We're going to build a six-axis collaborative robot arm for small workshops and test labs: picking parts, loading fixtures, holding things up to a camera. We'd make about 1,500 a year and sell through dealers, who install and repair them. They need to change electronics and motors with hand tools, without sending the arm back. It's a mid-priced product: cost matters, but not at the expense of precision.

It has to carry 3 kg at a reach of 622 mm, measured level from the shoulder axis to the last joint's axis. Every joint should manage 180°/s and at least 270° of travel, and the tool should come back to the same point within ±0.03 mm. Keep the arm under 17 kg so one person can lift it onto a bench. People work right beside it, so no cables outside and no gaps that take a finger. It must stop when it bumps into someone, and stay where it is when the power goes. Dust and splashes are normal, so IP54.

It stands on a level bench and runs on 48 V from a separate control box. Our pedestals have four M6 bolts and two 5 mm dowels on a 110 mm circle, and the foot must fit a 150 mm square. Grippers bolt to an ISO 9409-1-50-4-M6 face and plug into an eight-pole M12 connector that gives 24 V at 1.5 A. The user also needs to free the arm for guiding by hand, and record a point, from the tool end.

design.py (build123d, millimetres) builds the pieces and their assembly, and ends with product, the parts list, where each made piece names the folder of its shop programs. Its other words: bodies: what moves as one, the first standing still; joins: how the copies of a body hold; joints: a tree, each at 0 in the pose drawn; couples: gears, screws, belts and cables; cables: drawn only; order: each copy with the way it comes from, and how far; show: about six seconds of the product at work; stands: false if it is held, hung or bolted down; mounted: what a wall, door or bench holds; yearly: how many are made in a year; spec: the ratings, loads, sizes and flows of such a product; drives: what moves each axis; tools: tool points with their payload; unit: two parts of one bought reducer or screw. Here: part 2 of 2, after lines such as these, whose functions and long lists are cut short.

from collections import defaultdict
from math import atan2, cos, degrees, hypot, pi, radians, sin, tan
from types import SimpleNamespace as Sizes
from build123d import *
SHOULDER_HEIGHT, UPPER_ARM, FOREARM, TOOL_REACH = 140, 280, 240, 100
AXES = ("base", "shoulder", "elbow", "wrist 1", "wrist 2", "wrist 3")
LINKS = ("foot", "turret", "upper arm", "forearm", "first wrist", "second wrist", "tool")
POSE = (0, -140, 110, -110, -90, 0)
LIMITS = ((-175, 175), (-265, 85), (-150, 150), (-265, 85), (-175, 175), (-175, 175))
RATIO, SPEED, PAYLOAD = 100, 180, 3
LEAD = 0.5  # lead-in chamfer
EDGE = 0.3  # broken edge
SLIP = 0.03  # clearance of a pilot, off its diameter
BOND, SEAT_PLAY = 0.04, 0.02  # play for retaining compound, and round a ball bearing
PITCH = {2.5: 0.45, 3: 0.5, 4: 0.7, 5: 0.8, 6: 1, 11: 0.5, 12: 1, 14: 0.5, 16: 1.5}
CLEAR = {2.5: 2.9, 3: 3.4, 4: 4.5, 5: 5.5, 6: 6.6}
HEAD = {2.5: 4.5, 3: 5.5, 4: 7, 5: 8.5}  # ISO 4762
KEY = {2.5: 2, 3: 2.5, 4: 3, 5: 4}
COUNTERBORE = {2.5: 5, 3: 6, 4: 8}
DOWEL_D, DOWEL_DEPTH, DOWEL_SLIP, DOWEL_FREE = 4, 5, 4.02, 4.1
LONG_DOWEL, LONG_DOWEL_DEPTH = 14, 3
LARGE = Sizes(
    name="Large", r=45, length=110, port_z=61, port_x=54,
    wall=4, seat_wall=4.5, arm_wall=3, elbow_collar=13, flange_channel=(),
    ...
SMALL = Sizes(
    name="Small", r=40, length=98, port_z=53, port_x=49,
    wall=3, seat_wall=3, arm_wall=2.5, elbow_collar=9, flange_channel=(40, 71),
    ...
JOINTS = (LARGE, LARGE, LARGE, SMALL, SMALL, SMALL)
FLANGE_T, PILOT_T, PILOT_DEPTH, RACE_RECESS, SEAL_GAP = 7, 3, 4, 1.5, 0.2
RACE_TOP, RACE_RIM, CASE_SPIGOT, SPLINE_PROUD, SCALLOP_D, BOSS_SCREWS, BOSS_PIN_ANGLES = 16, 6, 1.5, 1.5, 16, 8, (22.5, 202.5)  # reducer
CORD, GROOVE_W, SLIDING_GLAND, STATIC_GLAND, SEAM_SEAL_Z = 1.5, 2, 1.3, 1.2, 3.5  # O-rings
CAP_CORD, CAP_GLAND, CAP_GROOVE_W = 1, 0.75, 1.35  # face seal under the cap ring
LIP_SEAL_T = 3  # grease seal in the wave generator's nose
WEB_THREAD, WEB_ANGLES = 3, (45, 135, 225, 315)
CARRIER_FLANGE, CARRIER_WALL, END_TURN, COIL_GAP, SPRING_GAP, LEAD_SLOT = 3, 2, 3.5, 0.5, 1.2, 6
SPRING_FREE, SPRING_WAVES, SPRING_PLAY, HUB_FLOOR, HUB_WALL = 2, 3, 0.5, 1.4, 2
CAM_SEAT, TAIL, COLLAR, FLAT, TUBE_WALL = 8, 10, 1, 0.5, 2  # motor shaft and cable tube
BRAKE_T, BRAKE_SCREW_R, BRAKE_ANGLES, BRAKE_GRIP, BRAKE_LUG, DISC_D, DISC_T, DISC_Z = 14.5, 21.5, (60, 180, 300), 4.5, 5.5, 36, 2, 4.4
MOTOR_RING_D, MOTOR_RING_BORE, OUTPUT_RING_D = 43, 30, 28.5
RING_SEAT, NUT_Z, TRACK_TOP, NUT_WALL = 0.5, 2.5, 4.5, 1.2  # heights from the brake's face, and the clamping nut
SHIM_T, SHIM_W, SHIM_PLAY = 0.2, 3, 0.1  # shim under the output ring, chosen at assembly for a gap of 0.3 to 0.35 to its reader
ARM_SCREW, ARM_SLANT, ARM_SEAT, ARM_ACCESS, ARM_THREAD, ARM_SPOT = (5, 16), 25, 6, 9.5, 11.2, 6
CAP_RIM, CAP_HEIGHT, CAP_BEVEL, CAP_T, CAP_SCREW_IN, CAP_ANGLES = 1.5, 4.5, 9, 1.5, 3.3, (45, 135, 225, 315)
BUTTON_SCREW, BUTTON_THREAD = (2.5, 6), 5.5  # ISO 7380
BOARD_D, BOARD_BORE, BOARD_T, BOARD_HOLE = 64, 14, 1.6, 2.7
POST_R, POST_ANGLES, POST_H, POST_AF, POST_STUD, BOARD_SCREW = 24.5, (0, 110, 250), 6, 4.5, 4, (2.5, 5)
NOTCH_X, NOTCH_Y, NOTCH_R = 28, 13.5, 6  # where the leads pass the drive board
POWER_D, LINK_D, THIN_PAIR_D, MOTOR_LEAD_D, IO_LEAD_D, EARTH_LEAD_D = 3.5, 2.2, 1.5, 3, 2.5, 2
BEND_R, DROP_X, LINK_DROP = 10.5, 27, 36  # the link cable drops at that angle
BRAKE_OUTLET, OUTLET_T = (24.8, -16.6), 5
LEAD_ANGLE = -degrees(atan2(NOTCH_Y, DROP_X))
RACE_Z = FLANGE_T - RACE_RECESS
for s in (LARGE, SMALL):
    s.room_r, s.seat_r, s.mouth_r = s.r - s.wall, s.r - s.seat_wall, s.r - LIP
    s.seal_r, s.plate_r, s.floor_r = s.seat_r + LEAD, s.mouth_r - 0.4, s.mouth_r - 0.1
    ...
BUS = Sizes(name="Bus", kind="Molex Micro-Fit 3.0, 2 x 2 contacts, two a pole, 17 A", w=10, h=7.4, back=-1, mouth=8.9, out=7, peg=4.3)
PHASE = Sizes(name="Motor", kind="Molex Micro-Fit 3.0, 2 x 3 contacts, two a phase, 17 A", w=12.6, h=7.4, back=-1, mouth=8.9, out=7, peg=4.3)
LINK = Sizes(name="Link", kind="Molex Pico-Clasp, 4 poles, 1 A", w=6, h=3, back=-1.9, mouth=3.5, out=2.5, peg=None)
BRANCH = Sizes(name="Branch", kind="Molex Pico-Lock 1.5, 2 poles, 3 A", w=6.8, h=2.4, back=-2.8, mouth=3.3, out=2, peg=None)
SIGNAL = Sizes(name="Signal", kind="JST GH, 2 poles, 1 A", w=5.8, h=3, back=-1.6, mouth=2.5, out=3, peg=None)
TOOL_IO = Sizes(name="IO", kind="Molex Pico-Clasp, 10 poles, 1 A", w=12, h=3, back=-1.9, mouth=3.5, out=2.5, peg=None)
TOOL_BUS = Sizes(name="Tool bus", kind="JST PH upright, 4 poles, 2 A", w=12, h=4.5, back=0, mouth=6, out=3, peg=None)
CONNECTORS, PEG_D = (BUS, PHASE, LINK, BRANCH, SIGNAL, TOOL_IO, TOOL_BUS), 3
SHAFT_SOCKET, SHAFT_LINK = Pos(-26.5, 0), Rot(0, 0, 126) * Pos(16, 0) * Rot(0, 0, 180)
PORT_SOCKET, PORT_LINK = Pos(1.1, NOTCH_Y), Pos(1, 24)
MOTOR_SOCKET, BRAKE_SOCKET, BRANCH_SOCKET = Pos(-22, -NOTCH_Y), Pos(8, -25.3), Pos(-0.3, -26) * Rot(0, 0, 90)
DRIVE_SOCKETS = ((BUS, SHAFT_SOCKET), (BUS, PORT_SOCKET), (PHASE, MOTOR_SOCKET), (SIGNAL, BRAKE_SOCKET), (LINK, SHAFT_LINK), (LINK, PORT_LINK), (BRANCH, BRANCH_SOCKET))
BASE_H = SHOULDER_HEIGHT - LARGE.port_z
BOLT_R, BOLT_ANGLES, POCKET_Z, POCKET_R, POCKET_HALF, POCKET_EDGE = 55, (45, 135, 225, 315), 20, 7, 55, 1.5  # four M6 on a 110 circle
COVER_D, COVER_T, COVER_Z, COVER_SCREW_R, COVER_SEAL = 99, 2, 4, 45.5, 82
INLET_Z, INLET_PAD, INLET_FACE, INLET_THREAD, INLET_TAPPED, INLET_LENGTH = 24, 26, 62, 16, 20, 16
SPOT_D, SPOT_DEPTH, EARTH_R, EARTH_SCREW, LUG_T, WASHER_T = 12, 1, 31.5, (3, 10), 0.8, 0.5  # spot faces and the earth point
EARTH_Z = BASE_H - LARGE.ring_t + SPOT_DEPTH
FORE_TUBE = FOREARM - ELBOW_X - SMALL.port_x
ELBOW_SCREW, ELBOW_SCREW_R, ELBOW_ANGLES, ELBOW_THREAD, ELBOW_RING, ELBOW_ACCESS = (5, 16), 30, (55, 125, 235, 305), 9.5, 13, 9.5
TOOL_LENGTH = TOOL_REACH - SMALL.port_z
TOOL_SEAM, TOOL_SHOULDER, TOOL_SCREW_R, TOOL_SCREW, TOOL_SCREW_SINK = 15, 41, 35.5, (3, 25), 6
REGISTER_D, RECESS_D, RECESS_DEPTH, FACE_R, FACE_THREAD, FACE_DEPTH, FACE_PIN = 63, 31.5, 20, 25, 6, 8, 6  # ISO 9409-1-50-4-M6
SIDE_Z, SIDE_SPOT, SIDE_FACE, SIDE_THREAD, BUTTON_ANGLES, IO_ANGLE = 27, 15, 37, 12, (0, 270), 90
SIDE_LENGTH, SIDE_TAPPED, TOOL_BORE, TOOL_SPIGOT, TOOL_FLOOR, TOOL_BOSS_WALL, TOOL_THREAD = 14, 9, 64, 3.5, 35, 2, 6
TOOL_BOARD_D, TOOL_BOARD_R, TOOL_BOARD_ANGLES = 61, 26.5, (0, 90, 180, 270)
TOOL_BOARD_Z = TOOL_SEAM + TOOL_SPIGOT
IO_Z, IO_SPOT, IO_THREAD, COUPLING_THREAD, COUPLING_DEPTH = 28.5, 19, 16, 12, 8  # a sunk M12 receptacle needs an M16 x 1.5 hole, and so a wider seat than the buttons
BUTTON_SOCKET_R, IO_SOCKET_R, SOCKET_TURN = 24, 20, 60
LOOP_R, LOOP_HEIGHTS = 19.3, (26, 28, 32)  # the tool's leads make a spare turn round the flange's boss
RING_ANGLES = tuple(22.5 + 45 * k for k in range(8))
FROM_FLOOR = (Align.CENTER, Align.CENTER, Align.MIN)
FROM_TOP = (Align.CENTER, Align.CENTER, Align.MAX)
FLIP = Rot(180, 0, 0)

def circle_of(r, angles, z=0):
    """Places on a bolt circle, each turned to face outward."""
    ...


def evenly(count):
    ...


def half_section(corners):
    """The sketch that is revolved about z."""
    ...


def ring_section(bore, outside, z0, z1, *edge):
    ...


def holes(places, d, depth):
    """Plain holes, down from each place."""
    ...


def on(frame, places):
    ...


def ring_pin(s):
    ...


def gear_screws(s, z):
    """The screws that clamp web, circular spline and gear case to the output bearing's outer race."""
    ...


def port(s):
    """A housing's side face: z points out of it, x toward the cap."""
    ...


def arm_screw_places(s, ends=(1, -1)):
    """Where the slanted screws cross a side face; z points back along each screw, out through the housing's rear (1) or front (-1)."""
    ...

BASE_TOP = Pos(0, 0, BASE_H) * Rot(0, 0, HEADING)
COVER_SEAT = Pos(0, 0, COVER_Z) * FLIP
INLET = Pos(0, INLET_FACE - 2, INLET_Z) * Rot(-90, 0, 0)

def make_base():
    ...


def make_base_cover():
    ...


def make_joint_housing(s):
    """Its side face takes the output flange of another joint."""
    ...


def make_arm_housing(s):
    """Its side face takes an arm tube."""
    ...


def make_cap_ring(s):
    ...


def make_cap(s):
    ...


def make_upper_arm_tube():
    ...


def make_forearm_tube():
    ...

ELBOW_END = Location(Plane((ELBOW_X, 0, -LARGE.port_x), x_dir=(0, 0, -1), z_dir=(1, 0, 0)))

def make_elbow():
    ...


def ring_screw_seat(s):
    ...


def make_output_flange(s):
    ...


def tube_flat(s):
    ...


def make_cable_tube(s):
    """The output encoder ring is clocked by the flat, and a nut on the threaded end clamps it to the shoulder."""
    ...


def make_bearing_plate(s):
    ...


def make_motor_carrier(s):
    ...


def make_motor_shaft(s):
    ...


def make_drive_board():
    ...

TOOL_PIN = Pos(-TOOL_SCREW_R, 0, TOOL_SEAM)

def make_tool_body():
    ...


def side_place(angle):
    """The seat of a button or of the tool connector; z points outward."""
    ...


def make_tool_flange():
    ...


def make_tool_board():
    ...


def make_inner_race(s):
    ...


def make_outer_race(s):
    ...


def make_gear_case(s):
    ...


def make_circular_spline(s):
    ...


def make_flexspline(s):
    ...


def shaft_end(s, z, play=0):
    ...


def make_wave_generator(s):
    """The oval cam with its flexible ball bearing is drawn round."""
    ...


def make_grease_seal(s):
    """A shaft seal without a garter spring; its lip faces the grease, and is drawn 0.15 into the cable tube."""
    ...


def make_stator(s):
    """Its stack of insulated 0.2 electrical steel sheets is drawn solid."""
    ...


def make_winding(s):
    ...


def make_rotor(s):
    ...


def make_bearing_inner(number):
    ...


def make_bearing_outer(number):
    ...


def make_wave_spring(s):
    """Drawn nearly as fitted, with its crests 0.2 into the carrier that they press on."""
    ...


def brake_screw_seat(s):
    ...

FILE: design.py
def make_brake(s):
    """End plate, armature, springs and magnet body, round the slot in which the disc runs."""
    with BuildPart() as brake:
        top, r, bore, slot = s.brake_top, s.brake_d / 2, s.tube_bearing_d / 2 + HUB_WALL + 0.5, DISC_D / 2 + 0.3
        z0, z1, thread = s.brake_z + DISC_Z - 0.1, s.brake_z + DISC_Z + DISC_T + 0.1, POST_STUD + 2
        revolve(half_section([(s.hub_d / 2, s.brake_z, LEAD), (r, s.brake_z), (r, top), (bore, top), (bore, z1), (slot, z1), (slot, z0),
                              (bore, z0), (bore, s.hub_top + 0.2), (s.hub_d / 2, s.hub_top + 0.2)]), Axis.Z)
        # lugs for its own screws and for the board's standoffs, and the outlet of its lead
        for radius, angles, z, height in ((BRAKE_SCREW_R, BRAKE_ANGLES, s.brake_z, brake_screw_seat(s) - s.brake_z), (POST_R, POST_ANGLES, top - thread, thread)):
            reach = radius + BRAKE_LUG / 2 - slot - 0.2
            with Locations(*circle_of(slot + 0.2, angles, z)):
                Box(reach, BRAKE_LUG, height, align=(Align.MIN, Align.CENTER, Align.MIN))
        with Locations(*circle_of(r - 1, [degrees(atan2(BRAKE_OUTLET[1], BRAKE_OUTLET[0]))], s.brake_z)):
            Box(hypot(*BRAKE_OUTLET) + 2.5 - r, 3, OUTLET_T, align=(Align.MIN, Align.CENTER, Align.MIN))
        screws = circle_of(BRAKE_SCREW_R, BRAKE_ANGLES, top)
        holes(screws, CLEAR[s.brake_screw[0]], BRAKE_T)
        holes(screws, COUNTERBORE[s.brake_screw[0]], top - brake_screw_seat(s))
        holes(circle_of(POST_R, POST_ANGLES, top), BOARD_SCREW[0], thread)
    return brake.part


def make_brake_disc(s):
    with BuildPart() as disc:
        z, hub = s.brake_z + DISC_Z, s.tail_d / 2 + 1.5
        revolve(half_section([(0, s.brake_z + 1), (hub, s.brake_z + 1), (hub, z), (DISC_D / 2, z), (DISC_D / 2, z + DISC_T), (0, z + DISC_T)]), Axis.Z)
        extrude(shaft_end(s, s.brake_z, SLIP), BRAKE_T, mode=Mode.SUBTRACT)
    return disc.part


def make_motor_encoder_ring(s):
    """Its hub seats on the shaft's end, and carries the cable tube's bearing."""
    with BuildPart() as ring:
        seat, ledge, inner, outer = (s.tube_bearing_d + SEAT_PLAY) / 2, s.tail_d / 2 - 0.7, MOTOR_RING_BORE / 2, MOTOR_RING_D / 2
        foot, web, top = s.brake_z + DISC_Z + DISC_T + EDGE, s.brake_top + RING_SEAT, s.brake_top + TRACK_TOP
        revolve(half_section([(ledge, foot), (seat + HUB_WALL, foot), (seat + HUB_WALL, web), (outer, web), (outer, top), (inner, top), (inner, web + 1.2),
                              (seat, web + 1.2, EDGE), (seat, s.tube_bearing_z), (ledge, s.tube_bearing_z)]), Axis.Z)
        extrude(shaft_end(s, s.shaft_top), -TAIL, mode=Mode.SUBTRACT)
    return ring.part


def make_output_encoder_ring(s):
    with BuildPart() as ring:
        z, recess, outer = s.brake_top, s.tube_end_d / 2 + NUT_WALL + 0.1, OUTPUT_RING_D / 2
        revolve(half_section([(0, z + RING_SEAT), (recess + 1, z + RING_SEAT), (recess + 1, z + NUT_Z - EDGE), (outer, z + NUT_Z - EDGE), (outer, z + TRACK_TOP),
                              (recess, z + TRACK_TOP), (recess, z + NUT_Z), (0, z + NUT_Z)]), Axis.Z)
        with BuildSketch(Plane.XY.offset(z)):
            Circle(s.tube_end_d / 2)
            with Locations((tube_flat(s), 0)):
                Rectangle(2, s.tube_d, align=(Align.MIN, Align.CENTER), mode=Mode.SUBTRACT)
        extrude(amount=TRACK_TOP, mode=Mode.SUBTRACT)
    return ring.part


def make_encoder_shim(s):
    """DIN 988."""
    with BuildPart() as shim:
        revolve(ring_section(s.tube_end_d + SHIM_PLAY, s.tube_end_d + 2 * SHIM_W, 0, SHIM_T), Axis.Z)
    return shim.part


def make_encoder_nut(s):
    with BuildPart() as nut:
        revolve(ring_section(s.tube_end_d, s.tube_end_d + 2 * NUT_WALL, NUT_Z - TRACK_TOP, 0), Axis.Z)
        Box(2, 2 * s.tube_d, 0.8, align=FROM_TOP, mode=Mode.SUBTRACT)
    return nut.part


def make_standoff():
    with BuildPart() as post:
        with BuildSketch():
            RegularPolygon(POST_AF / 2, 6, major_radius=False, rotation=30)
        extrude(amount=POST_H)
        Cylinder(BOARD_SCREW[0] / 2, POST_STUD, align=FROM_TOP)
        holes([Pos(0, 0, POST_H)], BOARD_SCREW[0], POST_H - 1.5)
    return post.part


def make_grommet():
    with BuildPart() as grommet:
        revolve(ring_section(BOARD_BORE - 2, BOARD_BORE + 2, -0.8, BOARD_T + 0.8, EDGE), Axis.Z)
        revolve(ring_section(BOARD_BORE, BOARD_D, 0, BOARD_T), Axis.Z, mode=Mode.SUBTRACT)
    return grommet.part


def make_socket(c):
    """A shrouded header that opens along x, with two bevelled corners as a key and the catch for the plug's latch."""
    with BuildPart() as socket:
        with BuildSketch(Plane.YZ.offset(c.back)):
            Rectangle(c.w, c.h, align=(Align.CENTER, Align.MIN))
        extrude(amount=c.mouth - c.back)
        extrude(plug_nose(c, 0), c.back + 1 - c.mouth, mode=Mode.SUBTRACT)
        with BuildSketch(Plane.XZ):
            Polygon((c.mouth - 2.5, c.h), (c.mouth - 1, c.h), (c.mouth - 2.5, c.h + 0.45), align=None)
        extrude(amount=1, both=True)
        if c.peg:
            with Locations((c.peg, 0, 0)):
                Cylinder(PEG_D / 2 - 0.1, BOARD_T, align=FROM_TOP)
    return socket.part


def plug_nose(c, play):
    with BuildSketch(Plane.YZ.offset(c.mouth)) as nose:
        with Locations((0, c.h / 2)):
            Rectangle(c.w - 1.6 - play, c.h - 1 - play)
        chamfer(nose.vertices().group_by(Axis.Y)[0], 0.8)
    return nose.sketch


def make_plug(c):
    with BuildPart() as plug:
        extrude(plug_nose(c, 0.06), c.back + 1.1 - c.mouth)
        with Locations((c.mouth, 0, 0.2)):
            Box(c.out, c.w - 1, c.h - 0.2, align=(Align.MIN, Align.CENTER, Align.MIN))
        with BuildSketch(Plane.XZ):  # latch
            root, hook, z = c.mouth + c.out, c.mouth - 2.55, c.h
            Polygon((root, z), (root, z + 1.1), (hook - 1, z + 1.1), (hook - 1, z + 0.5), (hook - 0.3, z + 0.05), (hook, z + 0.05), (hook, z + 0.5), (root - 0.8, z + 0.5), (root - 0.8, z), align=None)
        extrude(amount=1.2, both=True)
    return plug.part


def make_button():
    """Its plunger is drawn in one with its body."""
    with BuildPart() as button:
        revolve(half_section([(0, -SIDE_LENGTH), (5, -SIDE_LENGTH), (5, -7), (SIDE_THREAD / 2, -7), (SIDE_THREAD / 2, 0), (7, 0), (7, 2.5, 1), (5, 2.5), (5, 1.5), (4.5, 1.5), (4.5, 3, LEAD), (0, 3)]), Axis.Z)
    return button.part


def make_tool_connector():
    """M12 A-coded receptacle with eight poles, IEC 61076-2-101: an M12 x 1 coupling thread inside an M16 x 1.5 shank."""
    with BuildPart() as connector:
        revolve(half_section([(0, -SIDE_LENGTH), (5, -SIDE_LENGTH), (5, -7), (IO_THREAD / 2, -7), (IO_THREAD / 2, 0), (9, 0), (9, 2.5, LEAD), (COUPLING_THREAD / 2, 2.5),
                              (COUPLING_THREAD / 2, 2.5 - COUPLING_DEPTH), (4.1, 2.5 - COUPLING_DEPTH), (4.1, 2, EDGE), (0, 2)]), Axis.Z)
        holes([Pos(0, 0, 2), *circle_of(2.75, evenly(7), 2)], 1, 5)
        holes(circle_of(4.1, [180], 2), 1.5, COUPLING_DEPTH - 1)  # keyway
    return connector.part


def make_supply_socket():
    with BuildPart() as socket:
        revolve(half_section([(0, -INLET_LENGTH), (6.5, -INLET_LENGTH), (6.5, -8), (INLET_THREAD / 2, -8), (INLET_THREAD / 2, 0), (9, 0), (9, 10, LEAD), (7, 10), (7, 3), (0, 3)]), Axis.Z)
        with BuildSketch():
            RegularPolygon(9.5, 6, major_radius=False)
        extrude(amount=2.5)
        with Locations(*circle_of(4.5, evenly(7), 3)):
            Cylinder(0.75, 5, align=FROM_FLOOR)
    return socket.part


def make_earth_lug():
    with BuildPart() as lug:
        with BuildSketch():
            Circle(3.5)
            Rectangle(3.5, 12, align=(Align.CENTER, Align.MAX))
            Circle(1.6, mode=Mode.SUBTRACT)
        extrude(amount=-LUG_T)
    return lug.part


def make_earth_washer():
    """DIN 137 spring washer, drawn flat."""
    with BuildPart() as washer:
        revolve(ring_section(3.2, 7, 0, WASHER_T), Axis.Z)
    return washer.part


def make_screw(d, length):
    """ISO 4762."""
    with BuildPart() as screw:
        revolve(half_section([(0, -length), (d / 2, -length, d / 8), (d / 2, 0), (HEAD[d] / 2, 0), (HEAD[d] / 2, d, d / 10), (0, d)]), Axis.Z)
        with BuildSketch(Plane.XY.offset(d)):
            RegularPolygon(KEY[d] / 2, 6, major_radius=False)
        extrude(amount=-0.55 * d, mode=Mode.SUBTRACT)
    return screw.part


def make_button_screw():
    """ISO 7380."""
    d, length = BUTTON_SCREW
    with BuildPart() as screw:
        with BuildSketch(Plane.XZ):
            with BuildLine():
                Polyline((1, 1.4), (0, 1.4), (0, -length), (d / 2, -length), (d / 2, 0), (2.35, 0), (2.35, 0.2))
                RadiusArc((2.35, 0.2), (1, 1.4), -2.5)
            make_face()
        revolve(axis=Axis.Z)
        with BuildSketch(Plane.XY.offset(1.4)):
            RegularPolygon(0.75, 6, major_radius=False)
        extrude(amount=-1, mode=Mode.SUBTRACT)
    return screw.part


def make_dowel(d, length):
    """ISO 2338."""
    with BuildPart() as pin:
        Cylinder(d / 2, length, align=FROM_FLOOR)
        chamfer(pin.edges().filter_by(GeomType.CIRCLE), d / 10)
    return pin.part


def make_o_ring(bore, cord=CORD):
    with BuildPart() as ring:
        Torus((bore + cord) / 2, cord / 2)
    return ring.part


def seam_seal_bore(s):
    return 2 * (s.seal_r - CORD)


def cap_seal_bore(s):
    return round(2 * (s.mouth_r + CAP_GROOVE_W - CAP_CORD))


# ================================================================ where everything sits
def turn(angle):
    return Rot(0, 0, angle)


def up(z):
    return Pos(0, 0, z)


J1 = BASE_TOP * turn(POSE[0])
J2 = J1 * port(LARGE) * turn(POSE[1] + 90)
J3 = J2 * Pos(UPPER_ARM, 0, 0) * turn(180)
ELBOW = J3 * turn(POSE[2] + 180)
J4 = ELBOW * Pos(FOREARM, 0, SMALL.port_z - LARGE.port_x) * Rot(0, 180, 0)
J5 = J4 * turn(-90 - POSE[3]) * port(SMALL).inverse()
J6 = J5 * turn(-POSE[4]) * port(SMALL).inverse()
TOOL = J6 * turn(180 - POSE[5]) * FLIP
HOUSINGS = (J1, J2, J3, J4, J5, J6)
OUTPUTS = (BASE_TOP, J1 * port(LARGE), ELBOW, J5 * port(SMALL), J6 * port(SMALL), TOOL * FLIP)

IN_GROOVE = [up(-STATIC_GLAND / 2)]
PLACES, BODIES = defaultdict(list), {link: [] for link in LINKS}


def place(piece, body, frame, spots=(Location(),)):
    """Gives copies of a piece their places and their body, and returns their names."""
    names = [f"{piece}-{len(PLACES[piece]) + k + 1}" for k in range(len(spots))]
    PLACES[piece] += on(frame, spots)
    BODIES.setdefault(body, []).extend(names)
    return names


def place_joint(n):
    """J1 and J2 ride on the link that they move; J3 to J6 stay on the link before."""
    s, frame, output = JOINTS[n], HOUSINGS[n], OUTPUTS[n]
    j = Sizes(name=AXES[n], size=s, frame=frame, output=output, case=LINKS[n + (n < 2)], driven=LINKS[n + (n >= 2)], spins=f"{AXES[n]} rotor")

    def fixed(piece, *spots):
        return place(piece.format(s.name), j.case, frame, *spots)

    def slow(piece, *spots):
        return place(piece.format(s.name), j.driven, output, *spots)

    def fast(piece, *spots):
        return place(piece.format(s.name), j.spins, frame, *spots)

    j.housing = fixed("{} arm housing" if n in (1, 2, 3) else "{} joint housing")
    j.flange, j.tube, j.seal = slow("{} output flange"), slow("{} cable tube"), slow("{} seam seal", [up(SEAM_SEAL_Z)])
    j.face_seal, j.grease_seal = slow("{} face seal", IN_GROOVE), fast("{} grease seal", [up(s.grease_z)])
    j.ring_pin = slow("Dowel", [ring_pin(s) * up(-DOWEL_DEPTH)])
    j.race_pin = slow("Dowel", [Pos(s.race_pin_r, 0, RACE_Z - DOWEL_DEPTH)])
    j.ring_screws = slow("{} flange screw", circle_of(s.ring_r, RING_ANGLES, ring_screw_seat(s)))
    j.inner_race, j.cup = slow("{} inner race"), slow("{} flexspline")
    j.outer_race, j.gear_case, j.spline = fixed("{} outer race"), fixed("{} gear case"), fixed("{} circular spline")
    j.boss_pins = slow("{} flexspline pin", circle_of(s.boss_pin_r, BOSS_PIN_ANGLES, RACE_TOP + s.boss_t - s.boss_pin[1]))
    j.boss_screws = slow("{} flexspline screw", circle_of(s.boss_r, evenly(BOSS_SCREWS), RACE_TOP + s.boss_t))
    j.long_pin = fixed("Long dowel", circle_of(s.web_screw_r, [s.pin_angle], s.web_z - LONG_DOWEL_DEPTH))
    j.web_screws = fixed(s.web_screw[0], circle_of(s.web_screw_r, WEB_ANGLES, s.web_top))
    j.plate, j.carrier, j.stator, j.winding = fixed("{} bearing plate"), fixed("{} motor carrier"), fixed("{} stator"), fixed("{} winding")
    j.carrier_screws = fixed(s.carrier_screw[0], circle_of(s.web_screw_r, s.carrier_angles, s.carrier_z + CARRIER_FLANGE))
    j.shaft, j.rotor, j.cam = fast("{} motor shaft"), fast("{} rotor"), fast("{} wave generator")
    j.front_inner, j.front_outer = fast("{} front bearing inner", [up(s.front_z)]), fixed("{} front bearing outer", [up(s.front_z)])
    j.rear_inner, j.rear_outer = fast("{} rear bearing inner", [up(s.rear_z)]), fixed("{} rear bearing outer", [up(s.rear_z)])
    j.spring = fixed("{} wave spring", [up(s.brake_z)])
    j.brake, j.disc = fixed("{} brake"), fast("{} brake disc")
    j.brake_screws = fixed("{} brake screw", circle_of(BRAKE_SCREW_R, BRAKE_ANGLES, brake_screw_seat(s)))
    j.motor_ring, j.output_ring = fast("{} motor encoder ring"), slow("{} output encoder ring", [up(SHIM_T)])
    j.tube_inner, j.tube_outer = slow("{} tube bearing inner", [up(s.tube_bearing_z)]), fast("{} tube bearing outer", [up(s.tube_bearing_z)])
    j.shim, j.nut = slow("{} encoder shim", [up(s.brake_top + RING_SEAT)]), slow("{} encoder nut", [up(s.brake_top + TRACK_TOP + SHIM_T)])
    j.posts, j.board = fixed("Standoff", circle_of(POST_R, POST_ANGLES, s.brake_top)), fixed("Drive board", [up(s.board_z)])
    j.board_screws = fixed("Board screw", circle_of(POST_R, POST_ANGLES, s.board_z + BOARD_T))
    j.grommet = fixed("Grommet", [up(s.board_z)])
    j.sockets, j.plugs = [], []
    spare = SHAFT_SOCKET if n == 5 else BRANCH_SOCKET  # the last board feeds the tool from its fused branch
    for c, at in DRIVE_SOCKETS:
        j.sockets += fixed(f"{c.name} socket", [up(s.board_z + BOARD_T) * at])
        if at is not spare:
            j.plugs.append((c, *fixed(f"{c.name} plug", [up(s.board_z + BOARD_T) * at]), j.sockets[-1]))
    j.cap_ring, j.cap_seal = fixed("{} cap ring", [up(s.length)]), fixed("{} cap seal", [up(s.length - CAP_GLAND / 2)])
    j.cap = fixed("{} cap", [up(s.length + CAP_HEIGHT - CAP_T)])
    j.cap_screws = fixed("Button screw", circle_of(s.r - CAP_SCREW_IN, CAP_ANGLES, s.length + CAP_RIM))
    if n in (1, 2, 3):
        j.arm_pin = fixed("Dowel", [port(s) * ring_pin(s) * up(-DOWEL_DEPTH)])
        j.arm_seal = place("Large face seal" if s is LARGE else "Forearm seal", j.case, frame * port(s), IN_GROOVE)
        j.arm_screws = [fixed("Arm screw", [port(s) * at * up(ARM_SEAT) for at in arm_screw_places(s, [end])]) for end in (1, -1)]
    return j


def tool_socket_place(angle, r):
    """On the tool board, facing back round the channel to the button or connector at that angle."""
    return turn(angle + SOCKET_TURN) * Pos(r, 0, TOOL_BOARD_Z + BOARD_T) * turn(-90)


BUTTON_SOCKETS = [tool_socket_place(a, BUTTON_SOCKET_R) for a in BUTTON_ANGLES]
IO_SOCKET = tool_socket_place(IO_ANGLE, IO_SOCKET_R)
TOOL_BUS_SOCKET = up(TOOL_BOARD_Z) * Rot(0, 90, 0) * up(-TOOL_BUS.h / 2)
EARTH = Pos(0, EARTH_R, EARTH_Z)

foot = Sizes(
    base=place("Base", "foot", Location()),
    seal=place("Cover seal", "foot", COVER_SEAT, IN_GROOVE),
    cover=place("Base cover", "foot", up(COVER_Z - COVER_T)),
    cover_screws=place("Button screw", "foot", FLIP, circle_of(COVER_SCREW_R, BOLT_ANGLES, COVER_T - COVER_Z)),
    socket=place("Supply socket", "foot", INLET),
    lug=place("Earth lug", "foot", EARTH),
    lug_washer=place("Earth washer", "foot", EARTH * up(-LUG_T) * FLIP),
    lug_screw=place("Earth screw", "foot", EARTH * up(-LUG_T - WASHER_T) * FLIP))
units = [place_joint(n) for n in range(6)]
arm = Sizes(
    upper=place("Upper arm tube", "upper arm", J2 * port(LARGE)),
    elbow=place("Elbow", "forearm", ELBOW),
    seal=place("Forearm seal", "forearm", ELBOW * ELBOW_END, IN_GROOVE),
    fore=place("Forearm tube", "forearm", J4 * port(SMALL)),
    pin=place("Dowel", "forearm", ELBOW * ELBOW_END * ring_pin(SMALL) * up(-DOWEL_DEPTH)),
    screws=place("Elbow screw", "forearm", ELBOW * ELBOW_END, circle_of(ELBOW_SCREW_R, ELBOW_ANGLES, SMALL.elbow_collar - SPOT_DEPTH)))
tool = Sizes(
    body=place("Tool body", "tool", TOOL),
    seal=place("Tool seal", "tool", TOOL * up(TOOL_SEAM + GROOVE_W / 2)),
    flange=place("Tool flange", "tool", TOOL),
    pin=place("Dowel", "tool", TOOL * TOOL_PIN * up(-DOWEL_DEPTH)),
    screws=place("Tool screw", "tool", TOOL, circle_of(TOOL_SCREW_R, RING_ANGLES, TOOL_SHOULDER - TOOL_SCREW_SINK)),
    board=place("Tool board", "tool", TOOL * up(TOOL_BOARD_Z)),
    board_screws=place("Button screw", "tool", TOOL, circle_of(TOOL_BOARD_R, TOOL_BOARD_ANGLES, TOOL_BOARD_Z + BOARD_T)),
    buttons=place("Button", "tool", TOOL, [side_place(a) for a in BUTTON_ANGLES]),
    connector=place("Tool connector", "tool", TOOL * side_place(IO_ANGLE)),
    sockets=[], plugs=[])
for c, spots in ((TOOL_BUS, [TOOL_BUS_SOCKET]), (SIGNAL, BUTTON_SOCKETS), (TOOL_IO, [IO_SOCKET])):
    tool.sockets += place(f"{c.name} socket", "tool", TOOL, spots)
    tool.plugs += place(f"{c.name} plug", "tool", TOOL, spots)


def copies(name, piece):
    return [at * piece for at in PLACES[name]]


if __name__ == "__main__":
    assembly = Compound(children=[
        *copies("Base", make_base()),  # Base
        *copies("Base cover", make_base_cover()),  # Base cover
        *copies("Supply socket", make_supply_socket()),  # Supply socket
        *copies("Earth lug", make_earth_lug()),  # Earth lug
        *copies("Earth screw", make_screw(*EARTH_SCREW)),  # Earth screw
        *copies("Earth washer", make_earth_washer()),  # Earth washer
        *copies("Cover seal", make_o_ring(COVER_SEAL)),  # Cover seal
        *copies("Forearm seal", make_o_ring(SMALL.arm_seal)),  # Forearm seal
        *copies("Tool seal", make_o_ring(TOOL_BORE - 2 * CORD)),  # Tool seal
        *copies("Upper arm tube", make_upper_arm_tube()),  # Upper arm tube
        *copies("Elbow", make_elbow()),  # Elbow
        *copies("Forearm tube", make_forearm_tube()),  # Forearm tube
        *copies("Large joint housing", make_joint_housing(LARGE)),  # Large joint housing
        *copies("Large arm housing", make_arm_housing(LARGE)),  # Large arm housing
        *copies("Large cap ring", make_cap_ring(LARGE)),  # Large cap ring
        *copies("Large cap", make_cap(LARGE)),  # Large cap
        *copies("Large output flange", make_output_flange(LARGE)),  # Large output flange
        *copies("Large cable tube", make_cable_tube(LARGE)),  # Large cable tube
        *copies("Large bearing plate", make_bearing_plate(LARGE)),  # Large bearing plate
        *copies("Large motor carrier", make_motor_carrier(LARGE)),  # Large motor carrier
        *copies("Large motor shaft", make_motor_shaft(LARGE)),  # Large motor shaft
        *copies("Large inner race", make_inner_race(LARGE)),  # Large inner race
        *copies("Large outer race", make_outer_race(LARGE)),  # Large outer race
        *copies("Large gear case", make_gear_case(LARGE)),  # Large gear case
        *copies("Large circular spline", make_circular_spline(LARGE)),  # Large circular spline
        *copies("Large flexspline", make_flexspline(LARGE)),  # Large flexspline
        *copies("Large wave generator", make_wave_generator(LARGE)),  # Large wave generator
        *copies("Large stator", make_stator(LARGE)),  # Large stator
        *copies("Large winding", make_winding(LARGE)),  # Large winding
        *copies("Large rotor", make_rotor(LARGE)),  # Large rotor
        *copies("Large wave spring", make_wave_spring(LARGE)),  # Large wave spring
        *copies("Large brake", make_brake(LARGE)),  # Large brake
        *copies("Large brake disc", make_brake_disc(LARGE)),  # Large brake disc
        *copies("Large motor encoder ring", make_motor_encoder_ring(LARGE)),  # Large motor encoder ring
        *copies("Large output encoder ring", make_output_encoder_ring(LARGE)),  # Large output encoder ring
        *copies("Large encoder shim", make_encoder_shim(LARGE)),  # Large encoder shim
        *copies("Large encoder nut", make_encoder_nut(LARGE)),  # Large encoder nut
        *copies("Large tube bearing inner", make_bearing_inner(LARGE.tube_bearing)),  # Large tube bearing inner
        *copies("Large tube bearing outer", make_bearing_outer(LARGE.tube_bearing)),  # Large tube bearing outer
        *copies("Large front bearing inner", make_bearing_inner(LARGE.bearing)),  # Large front bearing inner
        *copies("Large front bearing outer", make_bearing_outer(LARGE.bearing)),  # Large front bearing outer
        *copies("Large rear bearing inner", make_bearing_inner(LARGE.bearing)),  # Large rear bearing inner
        *copies("Large rear bearing outer", make_bearing_outer(LARGE.bearing)),  # Large rear bearing outer
        *copies("Large seam seal", make_o_ring(seam_seal_bore(LARGE))),  # Large seam seal
        *copies("Large face seal", make_o_ring(LARGE.face_seal)),  # Large face seal
        *copies("Large grease seal", make_grease_seal(LARGE)),  # Large grease seal
        *copies("Large cap seal", make_o_ring(cap_seal_bore(LARGE), CAP_CORD)),  # Large cap seal
        *copies("Large flange screw", make_screw(*LARGE.ring_screw)),  # Large flange screw
        *copies("Large flexspline screw", make_screw(*LARGE.boss_screw)),  # Large flexspline screw
        *copies("Large flexspline pin", make_dowel(*LARGE.boss_pin)),  # Large flexspline pin
        *copies("Large brake screw", make_screw(*LARGE.brake_screw)),  # Large brake screw
        *copies("Small joint housing", make_joint_housing(SMALL)),  # Small joint housing
        *copies("Small arm housing", make_arm_housing(SMALL)),  # Small arm housing
        *copies("Small cap ring", make_cap_ring(SMALL)),  # Small cap ring
        *copies("Small cap", make_cap(SMALL)),  # Small cap
        *copies("Small output flange", make_output_flange(SMALL)),  # Small output flange
        *copies("Small cable tube", make_cable_tube(SMALL)),  # Small cable tube
        *copies("Small bearing plate", make_bearing_plate(SMALL)),  # Small bearing plate
        *copies("Small motor carrier", make_motor_carrier(SMALL)),  # Small motor carrier
        *copies("Small motor shaft", make_motor_shaft(SMALL)),  # Small motor shaft
        *copies("Small inner race", make_inner_race(SMALL)),  # Small inner race
        *copies("Small outer race", make_outer_race(SMALL)),  # Small outer race
        *copies("Small gear case", make_gear_case(SMALL)),  # Small gear case
        *copies("Small circular spline", make_circular_spline(SMALL)),  # Small circular spline
        *copies("Small flexspline", make_flexspline(SMALL)),  # Small flexspline
        *copies("Small wave generator", make_wave_generator(SMALL)),  # Small wave generator
        *copies("Small stator", make_stator(SMALL)),  # Small stator
        *copies("Small winding", make_winding(SMALL)),  # Small winding
        *copies("Small rotor", make_rotor(SMALL)),  # Small rotor
        *copies("Small wave spring", make_wave_spring(SMALL)),  # Small wave spring
        *copies("Small brake", make_brake(SMALL)),  # Small brake
        *copies("Small brake disc", make_brake_disc(SMALL)),  # Small brake disc
        *copies("Small motor encoder ring", make_motor_encoder_ring(SMALL)),  # Small motor encoder ring
        *copies("Small output encoder ring", make_output_encoder_ring(SMALL)),  # Small output encoder ring
        *copies("Small encoder shim", make_encoder_shim(SMALL)),  # Small encoder shim
        *copies("Small encoder nut", make_encoder_nut(SMALL)),  # Small encoder nut
        *copies("Small tube bearing inner", make_bearing_inner(SMALL.tube_bearing)),  # Small tube bearing inner
        *copies("Small tube bearing outer", make_bearing_outer(SMALL.tube_bearing)),  # Small tube bearing outer
        *copies("Small front bearing inner", make_bearing_inner(SMALL.bearing)),  # Small front bearing inner
        *copies("Small front bearing outer", make_bearing_outer(SMALL.bearing)),  # Small front bearing outer
        *copies("Small rear bearing inner", make_bearing_inner(SMALL.bearing)),  # Small rear bearing inner
        *copies("Small rear bearing outer", make_bearing_outer(SMALL.bearing)),  # Small rear bearing outer
        *copies("Small seam seal", make_o_ring(seam_seal_bore(SMALL))),  # Small seam seal
        *copies("Small face seal", make_o_ring(SMALL.face_seal)),  # Small face seal
        *copies("Small grease seal", make_grease_seal(SMALL)),  # Small grease seal
        *copies("Small cap seal", make_o_ring(cap_seal_bore(SMALL), CAP_CORD)),  # Small cap seal
        *copies("Small flange screw", make_screw(*SMALL.ring_screw)),  # Small flange screw
        *copies("Small flexspline screw", make_screw(*SMALL.boss_screw)),  # Small flexspline screw
        *copies("Small flexspline pin", make_dowel(*SMALL.boss_pin)),  # Small flexspline pin
        *copies("Small brake screw", make_screw(*SMALL.brake_screw)),  # Small brake screw
        *copies("Drive board", make_drive_board()),  # Drive board
        *copies("Standoff", make_standoff()),  # Standoff
        *copies("Grommet", make_grommet()),  # Grommet
        *copies("Tool body", make_tool_body()),  # Tool body
        *copies("Tool flange", make_tool_flange()),  # Tool flange
        *copies("Tool board", make_tool_board()),  # Tool board
        *copies("Button", make_button()),  # Button
        *copies("Tool connector", make_tool_connector()),  # Tool connector
        *copies("Bus socket", make_socket(BUS)),  # Bus socket
        *copies("Bus plug", make_plug(BUS)),  # Bus plug
        *copies("Motor socket", make_socket(PHASE)),  # Motor socket
        *copies("Motor plug", make_plug(PHASE)),  # Motor plug
        *copies("Link socket", make_socket(LINK)),  # Link socket
        *copies("Link plug", make_plug(LINK)),  # Link plug
        *copies("Branch socket", make_socket(BRANCH)),  # Branch socket
        *copies("Branch plug", make_plug(BRANCH)),  # Branch plug
        *copies("Signal socket", make_socket(SIGNAL)),  # Signal socket
        *copies("Signal plug", make_plug(SIGNAL)),  # Signal plug
        *copies("IO socket", make_socket(TOOL_IO)),  # IO socket
        *copies("IO plug", make_plug(TOOL_IO)),  # IO plug
        *copies("Tool bus socket", make_socket(TOOL_BUS)),  # Tool bus socket
        *copies("Tool bus plug", make_plug(TOOL_BUS)),  # Tool bus plug
        *copies("Web screw", make_screw(WEB_THREAD, LARGE.web_screw[1])),  # Web screw
        *copies("Short web screw", make_screw(WEB_THREAD, SMALL.web_screw[1])),  # Short web screw
        *copies("Carrier screw", make_screw(WEB_THREAD, LARGE.carrier_screw[1])),  # Carrier screw
        *copies("Short carrier screw", make_screw(WEB_THREAD, SMALL.carrier_screw[1])),  # Short carrier screw
        *copies("Board screw", make_screw(*BOARD_SCREW)),  # Board screw
        *copies("Arm screw", make_screw(*ARM_SCREW)),  # Arm screw
        *copies("Elbow screw", make_screw(*ELBOW_SCREW)),  # Elbow screw
        *copies("Tool screw", make_screw(*TOOL_SCREW)),  # Tool screw
        *copies("Button screw", make_button_screw()),  # Button screw
        *copies("Dowel", make_dowel(DOWEL_D, 2 * DOWEL_DEPTH)),  # Dowel
        *copies("Long dowel", make_dowel(DOWEL_D, LONG_DOWEL)),  # Long dowel
    ])


# ================================================================ cables
def point(frame, *xyz):
    return list((frame * Pos(*xyz)).position)


def way(frame, *xyz):
    return list(((frame * Pos(*xyz)).position - frame.position).normalized())


def run(body, frame, *stations):
    """Stations of a cable, each a point and a direction in the frame."""
    return [[body, point(frame, *at), way(frame, *to)] for at, to in stations]


def backward(stations):
    return [[body, at, [-v for v in to]] for body, at, to in reversed(stations)]


ALONG, UP, DOWN = (1, 0, 0), (0, 0, 1), (0, 0, -1)

# The two cables of a harness: connector, its sockets, its place beside the shaft's axis, and the angle at which it passes the motor
POWER_RUN = Sizes(c=BUS, shaft=SHAFT_SOCKET, port=PORT_SOCKET, y=1.2, drop=-LEAD_ANGLE - 0.5)
LINK_RUN = Sizes(c=LINK, shaft=SHAFT_LINK, port=PORT_LINK, y=-1.8, drop=LINK_DROP)
BRANCH_RUN = Sizes(c=BRANCH, shaft=BRANCH_SOCKET, y=POWER_RUN.y)


def from_plug(body, socket, c, y=0):
    return run(body, socket, ((c.mouth + c.out, y, c.h / 2), ALONG))


def board_top(j):
    return j.frame * up(j.size.board_z + BOARD_T)


def through_shaft(j, w):
    """From the plug on the drive board through the hollow shaft, where the wires twist, to the output's face."""
    lay = (j.frame.inverse() * j.output * turn(180)).orientation.Z
    over_grommet = [] if w is POWER_RUN else run(j.case, board_top(j) * turn(w.shaft.orientation.Z), ((-BOARD_BORE / 2, 0, 2.1), ALONG))
    return (from_plug(j.case, board_top(j) * w.shaft, w.c) + over_grommet + run(j.case, board_top(j), ((0, -w.y, w.c.h / 2 - BEND_R), DOWN))
            + run(j.case, j.frame * turn(lay / 2), ((0, -w.y, j.size.length / 2), DOWN))
            + run(j.driven, j.output, ((0, w.y, FLANGE_T), DOWN), ((0, w.y, -PILOT_T), DOWN)))


def beside_motor(s, w):
    return turn(w.drop) * Pos(s.stator_d / 2 + 5.5, 0, 0)


def past_motor(j, w):
    """From the plug on the drive board, over its edge and down beside the motor toward the side window."""
    s = j.size
    if w is POWER_RUN:
        edge = run(j.case, board_top(j) * beside_motor(s, w), ((0, 0, BUS.h / 2 - BEND_R), DOWN))
    else:
        edge = run(j.case, board_top(j), ((DROP_X - 5.5, NOTCH_Y + 8, 4), (3, -2, 0)), ((DROP_X + 0.5, NOTCH_Y + 4, -3), DOWN))
    return from_plug(j.case, board_top(j) * w.port, w.c) + edge + run(j.case, j.frame * beside_motor(s, w), ((0, 0, s.port_z + 20), DOWN))


def into_arm(j, w):
    s = j.size
    return past_motor(j, w) + run(j.case, j.frame, ((s.port_x, beside_motor(s, w).position.Y - 5, s.port_z + 2 * w.y), ALONG))


def harnesses(w):
    """The six runs of one cable, from the supply socket to the last drive board."""
    j1, j2, j3, j4, j5, j6 = units
    inlet = run("foot", INLET, ((-w.y, 0, -INLET_LENGTH), DOWN))
    bend = run("forearm", ELBOW * ELBOW_END, ((2 * w.y, w.y, 0), UP))
    return [inlet + backward(through_shaft(j1, w)),
            past_motor(j1, w) + backward(through_shaft(j2, w)),
            into_arm(j2, w) + backward(into_arm(j3, w)),
            through_shaft(j3, w) + bend + backward(into_arm(j4, w)),
            through_shaft(j4, w) + backward(past_motor(j5, w)),
            through_shaft(j5, w) + backward(past_motor(j6, w))]


def tool_harness(w):
    return through_shaft(units[-1], w) + backward(from_plug("tool", TOOL * TOOL_BUS_SOCKET, TOOL_BUS, -w.y))


def motor_lead(j):
    s, y, z = j.size, -NOTCH_Y, PHASE.h / 2
    start = from_plug(j.case, board_top(j) * MOTOR_SOCKET, PHASE) + run(j.case, board_top(j), ((DROP_X - BEND_R, y, z), ALONG), ((DROP_X, y, z - BEND_R), DOWN))
    slot, r, winding_top = j.frame * turn(LEAD_ANGLE), hypot(DROP_X, y), s.stack_top + END_TURN
    if s is LARGE:
        return start + run(j.case, slot, ((s.brake_d / 2 + 1.7, 0, s.brake_z), DOWN), ((s.brake_d / 2 + 1.4, 0, winding_top), DOWN))
    return start + run(j.case, slot, ((r, 0, winding_top + 8.5), DOWN), ((s.stator_d / 2 - 1, 0, winding_top - 0.8), (-12, 0, -5)))


def brake_lead(j):
    (x, y), z = BRAKE_OUTLET, SIGNAL.h / 2
    return (from_plug(j.case, board_top(j) * BRAKE_SOCKET, SIGNAL) + run(j.case, board_top(j), ((x - 4, y - 4, z + 2), (1, 1, 0)), ((x, y, z - 3.7), DOWN))
            + run(j.case, j.frame, ((x, y, j.size.brake_z + OUTLET_T), DOWN)))


def tool_lead(angle, socket, c, z):
    """About 140 long, so that it is plugged in while the flange is held aside; one turn of the flange then winds it round the boss."""
    start = run("tool", TOOL * side_place(angle), ((0, 2, -SIDE_LENGTH), (0, 2, -1)))
    loop = [station for a in range(45, 346, 60) for station in run("tool", TOOL * turn(angle + a), ((LOOP_R, 0, z), (0, 1, 0)))]
    return start + loop + backward(from_plug("tool", TOOL * socket, c))


def cable(d, colour, through):
    return {"d": d, "finish": f"{colour} plastic", "through": through}


# ================================================================ joins and order of assembly
def joined(kind, *pairs):
    return [[a, b, kind] for first, second in pairs for a, b in zip(first, second)]


def joint_joins(j, partner):
    return [*joined("press", (j.tube, j.flange), (j.ring_pin, partner), (j.race_pin, j.flange), (j.long_pin, j.spline), (j.boss_pins, j.inner_race * 2), (j.stator, j.carrier),
                    (j.front_outer, j.plate), (j.front_inner, j.shaft), (j.rear_inner, j.shaft), (j.cam, j.shaft), (j.grease_seal, j.cam), (j.motor_ring, j.shaft),
                    (getattr(j, "arm_pin", []), j.housing)),
            *joined("glue", (j.rotor, j.shaft), (j.tube_outer, j.motor_ring), (j.cap, j.cap_ring)),
            *joined("solder", (j.sockets, j.board * len(j.sockets))), *[[plug, socket, "snap"] for _, plug, socket in j.plugs]]


def put(names, frame=None, travel=0, to=UP):
    return {"put": names} if frame is None else {"put": names, "from": way(frame, *to), "travel": travel}


def place_of(name):
    piece, _, number = name.rpartition("-")
    return PLACES[piece][int(number) - 1]


def aside(name, steps, frame, travel, to=UP):
    """A group that is built on the bench, and then put in as one."""
    return [{"group": name, "steps": steps}, put([f"@{name}"], frame, travel, to)]


def fit_reducer(j):
    """Output flange and reducer go onto the face that the joint drives."""
    at, far = j.output, j.size.length
    # The long dowel is pressed in on the bench, with the anvil under the outer race's flange, so that no force passes the rollers.
    gear = [put(j.spline + j.gear_case + j.outer_race + j.inner_race + j.cup), put(j.long_pin, at, 20)]
    return [put(j.ring_pin, at, 15), put(j.face_seal, at, 15),
            *aside(f"{j.name} output", [put(j.flange), put(j.tube, at, 20), put(j.seal, at, 15, DOWN)], at, 20),
            put(j.ring_screws, at, far), put(j.race_pin, at, far),
            *aside(f"{j.name} gear", gear, at, far), put(j.boss_pins, at, far), put(j.boss_screws, at, far)]


def fit_arm_screws(j):
    return [put(names, place_of(names[0]), 1.3 * j.size.length) for names in j.arm_screws]


def fit_motor(j):
    """The motor is built and run on the bench, with its brake and encoder ring; it and the board go in through the housing's rear."""
    at, far = j.frame, j.size.length
    motor = [put(j.plate), put(j.front_inner + j.front_outer, at, 20),
             *aside(f"{j.name} shaft", [put(j.shaft), put(j.rotor, at, 50, DOWN)], at, 40), put(j.rear_inner + j.rear_outer, at, 40),
             *aside(f"{j.name} cam", [put(j.cam), put(j.grease_seal, at, 10, DOWN)], at, 20, DOWN),
             *aside(f"{j.name} stator", [put(j.carrier), put(j.stator + j.winding, at, 40, DOWN), put(j.spring, at, 45, DOWN)], at, 60),
             put(j.brake + j.disc, at, 30), put(j.brake_screws, at, 30), put(j.motor_ring, at, 15), put(j.tube_inner + j.tube_outer, at, 15)]
    return [*aside(f"{j.name} motor", motor, at, far), put(j.carrier_screws, at, far), put(j.posts, at, 35), put(j.shim, at, 30), put(j.output_ring, at, 30), put(j.nut, at, 30),
            *aside(f"{j.name} board", [put(j.board), put(j.sockets, at, 15)], at, 30), put(j.board_screws, at, 30)]


def plug_in(c, name):
    at = place_of(name)
    return {"put": [name], "path": [[(c.mouth - c.back - 0.5) * v for v in way(at, *ALONG)], [25 * v for v in way(at, *UP)]]}


def fit_cap(j):
    """The harnesses are plugged in and the caps closed once the whole arm stands."""
    at = j.frame
    return [*[plug_in(c, plug) for c, plug, _ in j.plugs], put(j.grommet, at, 20), put(j.cap_seal, at, 10),
            *aside(f"{j.name} cap", [put(j.cap_ring), put(j.cap, at, 10)], at, 20), put(j.cap_screws, at, 15)]


def assembly_order():
    j1, j2, j3, j4, j5, j6 = units

    def close(j):
        return put(j.web_screws, j.frame, j.size.length)

    def offer(j, steps):
        """The next link, with this joint's reducer on it, enters the housing from the front."""
        return [*aside(f"{j.name} reducer", steps + fit_reducer(j), j.frame, j.size.length, DOWN), close(j), *fit_motor(j)]

    def with_pin(j):
        return [put(j.housing), put(j.arm_pin, j.frame, 15, ALONG), put(j.arm_seal, j.frame, 15, ALONG)]

    end = ELBOW * ELBOW_END
    board = [put(tool.board), put(tool.sockets[:1], TOOL, 15, DOWN), put(tool.sockets[1:], TOOL, 15), put(tool.plugs[:1], TOOL, 20, DOWN)]
    upper_arm = [*with_pin(j2), put(arm.upper, J2, 20, ALONG), *fit_arm_screws(j2), *aside("elbow housing", with_pin(j3), J2, 20, ALONG), *fit_arm_screws(j3)]
    flange = [put(tool.flange), *[put([name], place_of(name), 25) for name in tool.buttons + tool.connector]]
    return [put(foot.base), put(foot.socket, INLET, 30), put(foot.lug, EARTH, BASE_H, DOWN),
            *aside("earth screw", [put(foot.lug_screw), put(foot.lug_washer, EARTH, 15)], EARTH, BASE_H, DOWN), put(foot.seal, FLIP, 15), put(foot.cover, FLIP, 15), put(foot.cover_screws, FLIP, 15),
            *fit_reducer(j1), put(j1.housing, J1, LARGE.length), close(j1), *fit_motor(j1),
            *fit_reducer(j2), *aside("upper arm", upper_arm, J2, LARGE.length), close(j2), *fit_motor(j2),
            *offer(j3, [put(arm.elbow), put(arm.pin, end, 15), put(arm.seal, end, 15), put(arm.fore, end, 20), put(arm.screws, end, FORE_TUBE + 20)]),
            *aside("wrist 1 housing", with_pin(j4), end, 20), *fit_arm_screws(j4),
            *offer(j4, [put(j5.housing)]), *offer(j5, [put(j6.housing)]), *offer(j6, [put(tool.body)]),
            put(tool.pin, TOOL, 15), put(tool.seal, TOOL, 15), *aside("tool board", board, TOOL, 20), put(tool.board_screws, TOOL, 15),
            {"group": "tool flange", "steps": flange}, *map(plug_in, (SIGNAL, SIGNAL, TOOL_IO), tool.plugs[1:]), put(["@tool flange"], TOOL, 30), put(tool.screws, TOOL, 45),
            *[step for j in units for step in fit_cap(j)]]


# ================================================================ list of pieces
WHITE, ORANGE = "white paint", "#ff5a3c paint"


def made(material, finish, *names):
    return {name: {"folder": name.lower().replace(" ", "_"), "material": material, "finish": finish} for name in names}


def unit(name, material, finish, grams, **more):
    return {"bought": name, "material": material, "finish": finish, "grams": grams, **more}


def screw(size, standard="ISO4762", **more):
    return {"bought": f"{standard} M{size[0]:g}x{size[1]:g}", **more}


def o_ring(bore, cord=CORD, **more):
    return {"bought": f"ORING {bore:g}x{cord:g}", **more}


def threads(places, d, depth, male=False):
    return [{"male": male, "d": d, "pitch": PITCH[d], "from": point(at, 0, 0, 0), "to": point(at, 0, 0, -depth)} for at in places]


def joint_pieces(s):
    # The reducer is the light-weight build: the long cup and the teeth of its catalogue size, with an aluminium case and flanges made to order for the housing
    reducer = f"strain wave reducer, high-torque cup type, size {s.gear}, {RATIO}:1, with sealed crossed roller bearing"
    motor = f"frameless brushless motor {s.stator_d} x {s.stack}, 48 V, {s.motor}, 3000 rpm"
    brake = f"spring-applied brake {s.brake_d} x {BRAKE_T}, {s.brake}, 48 V 6 W"
    tube_bearing = f"shielded thin ball bearing {s.tube_bearing}, {s.tube_d} x {s.tube_bearing_d} x {s.tube_bearing_w}"
    g = s.grams
    bought = {
        "outer race": unit(reducer, "steel", "steel", g["outer"], threads=threads(gear_screws(s, RACE_TOP), WEB_THREAD, s.race_t)),
        "gear case": unit(reducer, "aluminium", "aluminium", g["case"]),
        "inner race": unit(reducer, "steel", "steel", g["inner"]),
        "circular spline": unit(reducer, "steel", "blackened steel", g["spline"]),
        "flexspline": unit(reducer, "steel", "steel", g["cup"]),
        "wave generator": unit(reducer, "steel", "steel", g["cam"]),
        "stator": unit(motor, "steel", "blackened steel", g["core"]),
        "winding": unit(motor, "copper", "copper", g["winding"]),
        "rotor": unit(motor, "steel", "chrome", g["rotor"]),
        "brake": unit(brake, "steel", "zinc steel", g["brake"], threads=threads(circle_of(POST_R, POST_ANGLES, s.brake_top), BOARD_SCREW[0], POST_STUD + 2)),
        "brake disc": unit(brake, "steel", "blackened steel", g["disc"]),
        "motor encoder ring": unit(f"magnetic nonius encoder ring {MOTOR_RING_D}, 32 pairs of 2 mm poles, on a hub of bore {s.tail_d}", "aluminium", "aluminium", 20),
        "output encoder ring": unit(f"magnetic nonius encoder ring {OUTPUT_RING_D}, 32 pairs of 1.28 mm poles, bore {s.tube_end_d}", "steel", "blackened steel", 8),
        "encoder shim": unit(f"shim ring DIN 988, {s.tube_end_d} x {s.tube_end_d + 2 * SHIM_W} x {SHIM_T}", "steel", "steel", 0.2),
        "encoder nut": unit(f"slotted ring nut M{s.tube_end_d} x {PITCH[s.tube_end_d]}", "brass", "brass", 0.8, threads=threads([Location()], s.tube_end_d, TRACK_TOP - NUT_Z)),
        "tube bearing inner": unit(tube_bearing, "steel", "steel", 1.5), "tube bearing outer": unit(tube_bearing, "steel", "steel", 2),
        # The motor's bearings are the sealed kind with C3 play, which their names don't say
        **{f"{end} bearing {ring}": {"bought": f"BEARING {s.bearing}"} for end in ("front", "rear") for ring in ("inner", "outer")},
        "wave spring": unit(f"wave washer for bearing {s.bearing}, {s.spring_w} wide, {s.spring_t} thick, free height {SPRING_FREE}", "spring steel", "blackened steel", g["spring"], flexible=True),
        "face seal": o_ring(s.face_seal), "cap seal": o_ring(cap_seal_bore(s), CAP_CORD), "seam seal": o_ring(seam_seal_bore(s), material="rubber FKM"),
        "grease seal": unit(f"rotary shaft lip seal {s.tube_d} x {s.tube_bearing_d} x {LIP_SEAL_T}, FKM", "rubber FKM", "black rubber", 1),
        "flange screw": screw(s.ring_screw), "flexspline screw": screw(s.boss_screw), "brake screw": screw(s.brake_screw),
        "flexspline pin": {"bought": "ISO2338 {}x{}".format(*s.boss_pin)}}
    n = s.name
    return {**made("aluminium A356", WHITE, f"{n} joint housing", f"{n} arm housing"),
            **made("aluminium 6061-T6", ORANGE, f"{n} cap ring"),
            **made("aluminium 5052-H32", WHITE, f"{n} cap"),
            **made("aluminium 7075-T6", "aluminium", f"{n} output flange", f"{n} cable tube"),
            **made("aluminium 6061-T6", "aluminium", f"{n} bearing plate", f"{n} motor carrier"),
            **made("stainless steel 303", "stainless steel", f"{n} motor shaft"),
            **{name: screw((WEB_THREAD, length)) for name, length in (s.web_screw, s.carrier_screw)},
            **{f"{n} {name}": entry for name, entry in bought.items()}}


def joint_axis(n):
    return way(HOUSINGS[n], *(UP if n < 3 else DOWN))


def move(seconds, *angles):
    return {"move": {axis: angle - drawn for axis, angle, drawn in zip(AXES, angles, POSE)}, "seconds": seconds}


product = {
    "name": "Six-axis collaborative robot arm, 3 kg",
    "yearly": 1500,
    "pieces": {
        # The foundry solution treats and ages all castings to T6 before they are machined
        **made("aluminium A356", WHITE, "Base", "Elbow", "Upper arm tube", "Forearm tube"),
        **made("aluminium 5052-H32", "aluminium", "Base cover"),
        **made("aluminium 6061-T6", "aluminium", "Tool body", "Tool flange"),
        **made("FR4", "green plastic", "Drive board", "Tool board"),
        **joint_pieces(LARGE), **joint_pieces(SMALL),
        **{f"{c.name} socket": unit(f"board header {c.kind}", "PA6", "black plastic", round(c.w * c.h / 60, 1)) for c in CONNECTORS},
        **{f"{c.name} plug": unit(f"keyed latching plug {c.kind}", "PA6", "white plastic", round(c.w * c.h / 60, 1)) for c in CONNECTORS},
        "Standoff": unit(f"hexagon standoff M2.5 x {POST_H}, male and female", "brass", "brass", 0.9,
                         threads=threads([Location()], BOARD_SCREW[0], POST_STUD, True) + threads([up(POST_H)], BOARD_SCREW[0], POST_H - 1.5)),
        "Button": unit("sealed push button, 12 mm, 36 V 2 A, IP65", "stainless steel", "chrome", 7, threads=threads([Location()], SIDE_THREAD, 7, True)),
        "Tool connector": unit("M12 panel connector, 8 poles, 30 V 2 A, IP67, for an M16 x 1.5 hole", "brass", "stainless steel", 14,
                               threads=threads([Location()], IO_THREAD, 7, True) + threads([up(2.5)], COUPLING_THREAD, COUPLING_DEPTH)),
        "Supply socket": unit("M16 panel connector, 3 power and 4 signal poles, 60 V 20 A, IP67", "brass", "stainless steel", 24, threads=threads([Location()], INLET_THREAD, 8, True)),
        "Earth lug": unit("ring terminal M3", "copper", "zinc steel", 0.4),
        "Earth washer": {"bought": "DIN137 M3"},
        "Grommet": unit(f"split grommet for a {BOARD_BORE} hole in {BOARD_T} board", "silicone", "black rubber", 0.2),
        "Cover seal": o_ring(COVER_SEAL), "Forearm seal": o_ring(SMALL.arm_seal), "Tool seal": o_ring(TOOL_BORE - 2 * CORD),
        # Socket screws are 12.9. Tightening: M2.5 0.5 Nm, M3 1.3, M4 3, M5 5; flexspline screws M3 2, M5 9.
        # All but the earth screw are set in removable thread locker, which is not listed as a join
        "Earth screw": screw(EARTH_SCREW), "Board screw": screw(BOARD_SCREW),
        "Arm screw": screw(ARM_SCREW), "Elbow screw": screw(ELBOW_SCREW), "Tool screw": screw(TOOL_SCREW, finish="zinc steel"), "Button screw": screw(BUTTON_SCREW, "ISO7380", finish="zinc steel"),
        "Dowel": {"bought": f"ISO2338 {DOWEL_D}x{2 * DOWEL_DEPTH}"}, "Long dowel": {"bought": f"ISO2338 {DOWEL_D}x{LONG_DOWEL}"}},
    "bodies": BODIES,
    "joins": [
        *[join for j, partner in zip(units, (foot.base, units[0].housing, arm.elbow, units[4].housing, units[5].housing, tool.body)) for join in joint_joins(j, partner)],
        *joined("press", (arm.pin, arm.elbow), (tool.pin, tool.body)),
        *joined("solder", (tool.sockets, tool.board * 4)), *joined("snap", (tool.plugs, tool.sockets))],
    "joints": [
        *[{"name": j.name, "type": "hinge", "on": LINKS[n], "moves": LINKS[n + 1], "at": point(j.frame, 0, 0, RACE_TOP), "axis": joint_axis(n),
           "range": [limit - POSE[n] for limit in LIMITS[n]]} for n, j in enumerate(units)],
        *[{"name": j.spins, "type": "hinge", "on": j.case, "moves": j.spins, "at": point(j.frame, 0, 0, j.size.stack_z), "axis": joint_axis(n)} for n, j in enumerate(units)]],
    "couples": [{"follows": j.spins, "drive": j.name, "ratio": RATIO if n < 2 else -RATIO, "between": j.cam + j.cup, "unit": True} for n, j in enumerate(units)],
    # Rated and peak are the reducers'; at 75% efficiency the motors give 67 and 19 Nm steadily, and the brakes hold 120 and 30 Nm.
    # Stretched out level with 3 kg the shoulder carries 51.6 Nm of its rated 52; its reducer allows 64 as the mean of a cycle.
    # If the brakes close at speed, a large reducer sees 160 Nm at most, of the 191 that it bears for a moment; screws and two pins take that from the flexspline.
    "drives": [{"joint": j.name, "by": j.stator + j.rotor, "rated": j.size.rated, "peak": j.size.peak, "speed": SPEED, "brake": True} for j in units],
    "tools": [{"on": tool.flange[0], "at": point(TOOL, 0, 0, TOOL_LENGTH), "payload_kg": PAYLOAD}],
    # Rails
    #   48 V, 4 A in ordinary work, 16 A at most: control box > supply socket > red cable (two thin-walled 0.75 mm2 wires and two contacts a pole, 17 A) > each drive board in turn.
    #   The 16 A fuse and the braking resistor are in the control box, and no stop parts them from the arm; each board has a suppressor, and a 0.5 A fuse for its logic.
    #   48 V, 0.85 A for the tool: 2 A fuse and J7 of the last drive board > thin red pair (0.22 mm2) > tool board.
    #   12 V 0.05 A for the gate drivers, 5 V 0.15 A for the encoders and 3.3 V 0.1 A for the logic: made on each drive board.
    #   24 V 1.5 A for the tool and 3.3 V for the logic: made on the tool board, where a resettable fuse guards the 24 V.
    #   Earth: supply socket > green wire > lug in the base.
    # Each joint
    #   Motor (6 A rated and 10 A for a second in the large joints, 2 and 4 A in the small): bridge Q1 to Q6 > J3, two contacts a phase > black lead.
    #   Brake (48 V, 0.13 A, closed without current): stop line B > J4 > yellow pair > Q7.
    #   Encoders: readers U11 and U12 under the drive board face the motor ring and the output ring, and need no cable. A thermistor lies beside the bridge.
    #   Commands: CAN, in the blue four-core link cable (J5, J6), which also carries the two stop lines as far as the last drive board.
    # Tool: each button > yellow pair > J3, J4 of the tool board; tool connector > grey eight-core lead > J2. There is no fan.
    # Stop: the control box's safety relay feeds two 48 V lines, each fused 1 A. A alone supplies the gate drivers, B alone the brake coils and the high sides' pulse buffer.
    #   On the stop button the drives ramp down, and after 0.3 s the relay opens both lines: whatever the firmware does, the bridges go dead and the brakes close.
    #   Encoders, logic and the tool's 24 V stay on. To free a person, a release key on the box feeds B alone: the chosen brake opens while the bridges stay dead.
    # Each bundle is drawn as one round cable. The link plug passes the hollow shafts; the power wires pass singly, before their contacts go into the plug.
    # Both lie there slack in a braided sleeve, tied at both ends, which is not drawn
    "cables": [
        *[cable(POWER_D, "red", through) for through in harnesses(POWER_RUN)],
        *[cable(LINK_D, "blue", through) for through in (*harnesses(LINK_RUN), tool_harness(LINK_RUN))],
        cable(THIN_PAIR_D, "red", tool_harness(BRANCH_RUN)),
        *[cable(MOTOR_LEAD_D, "black", motor_lead(j)) for j in units],
        *[cable(THIN_PAIR_D, "yellow", brake_lead(j)) for j in units],
        *[cable(THIN_PAIR_D, "yellow", tool_lead(a, at, SIGNAL, z)) for a, at, z in zip(BUTTON_ANGLES, BUTTON_SOCKETS, LOOP_HEIGHTS)],
        cable(IO_LEAD_D, "grey", tool_lead(IO_ANGLE, IO_SOCKET, TOOL_IO, LOOP_HEIGHTS[-1])),
        cable(EARTH_LEAD_D, "green", run("foot", INLET, ((0, -4, -INLET_LENGTH), DOWN))
              + run("foot", EARTH, ((0, -22, -11), UP), ((0, -12, -LUG_T), (0, 1, 0))))],
    "order": assembly_order(),
    "show": [
        move(1.2, -70, -80, 100, -110, -90, -90),
        move(0.7, -70, -65, 110, -135, -90, -90),
        move(0.7, -70, -90, 90, -90, -90, -90),
        move(1.6, 10, -110, 80, -150, -30, 90),
        move(1.3, 110, -55, 85, -120, -90, 90),
        move(1.3, *POSE)],
    "stands": False,
    "mounted": foot.base,
    "spec": {"grams": 15000, "volts": 48, "watts": 200, "ip": 54, "mates": [[tool.flange[0], f"PCD {2 * FACE_R}"], [foot.base[0], f"PCD {2 * BOLT_R}"]]},
}
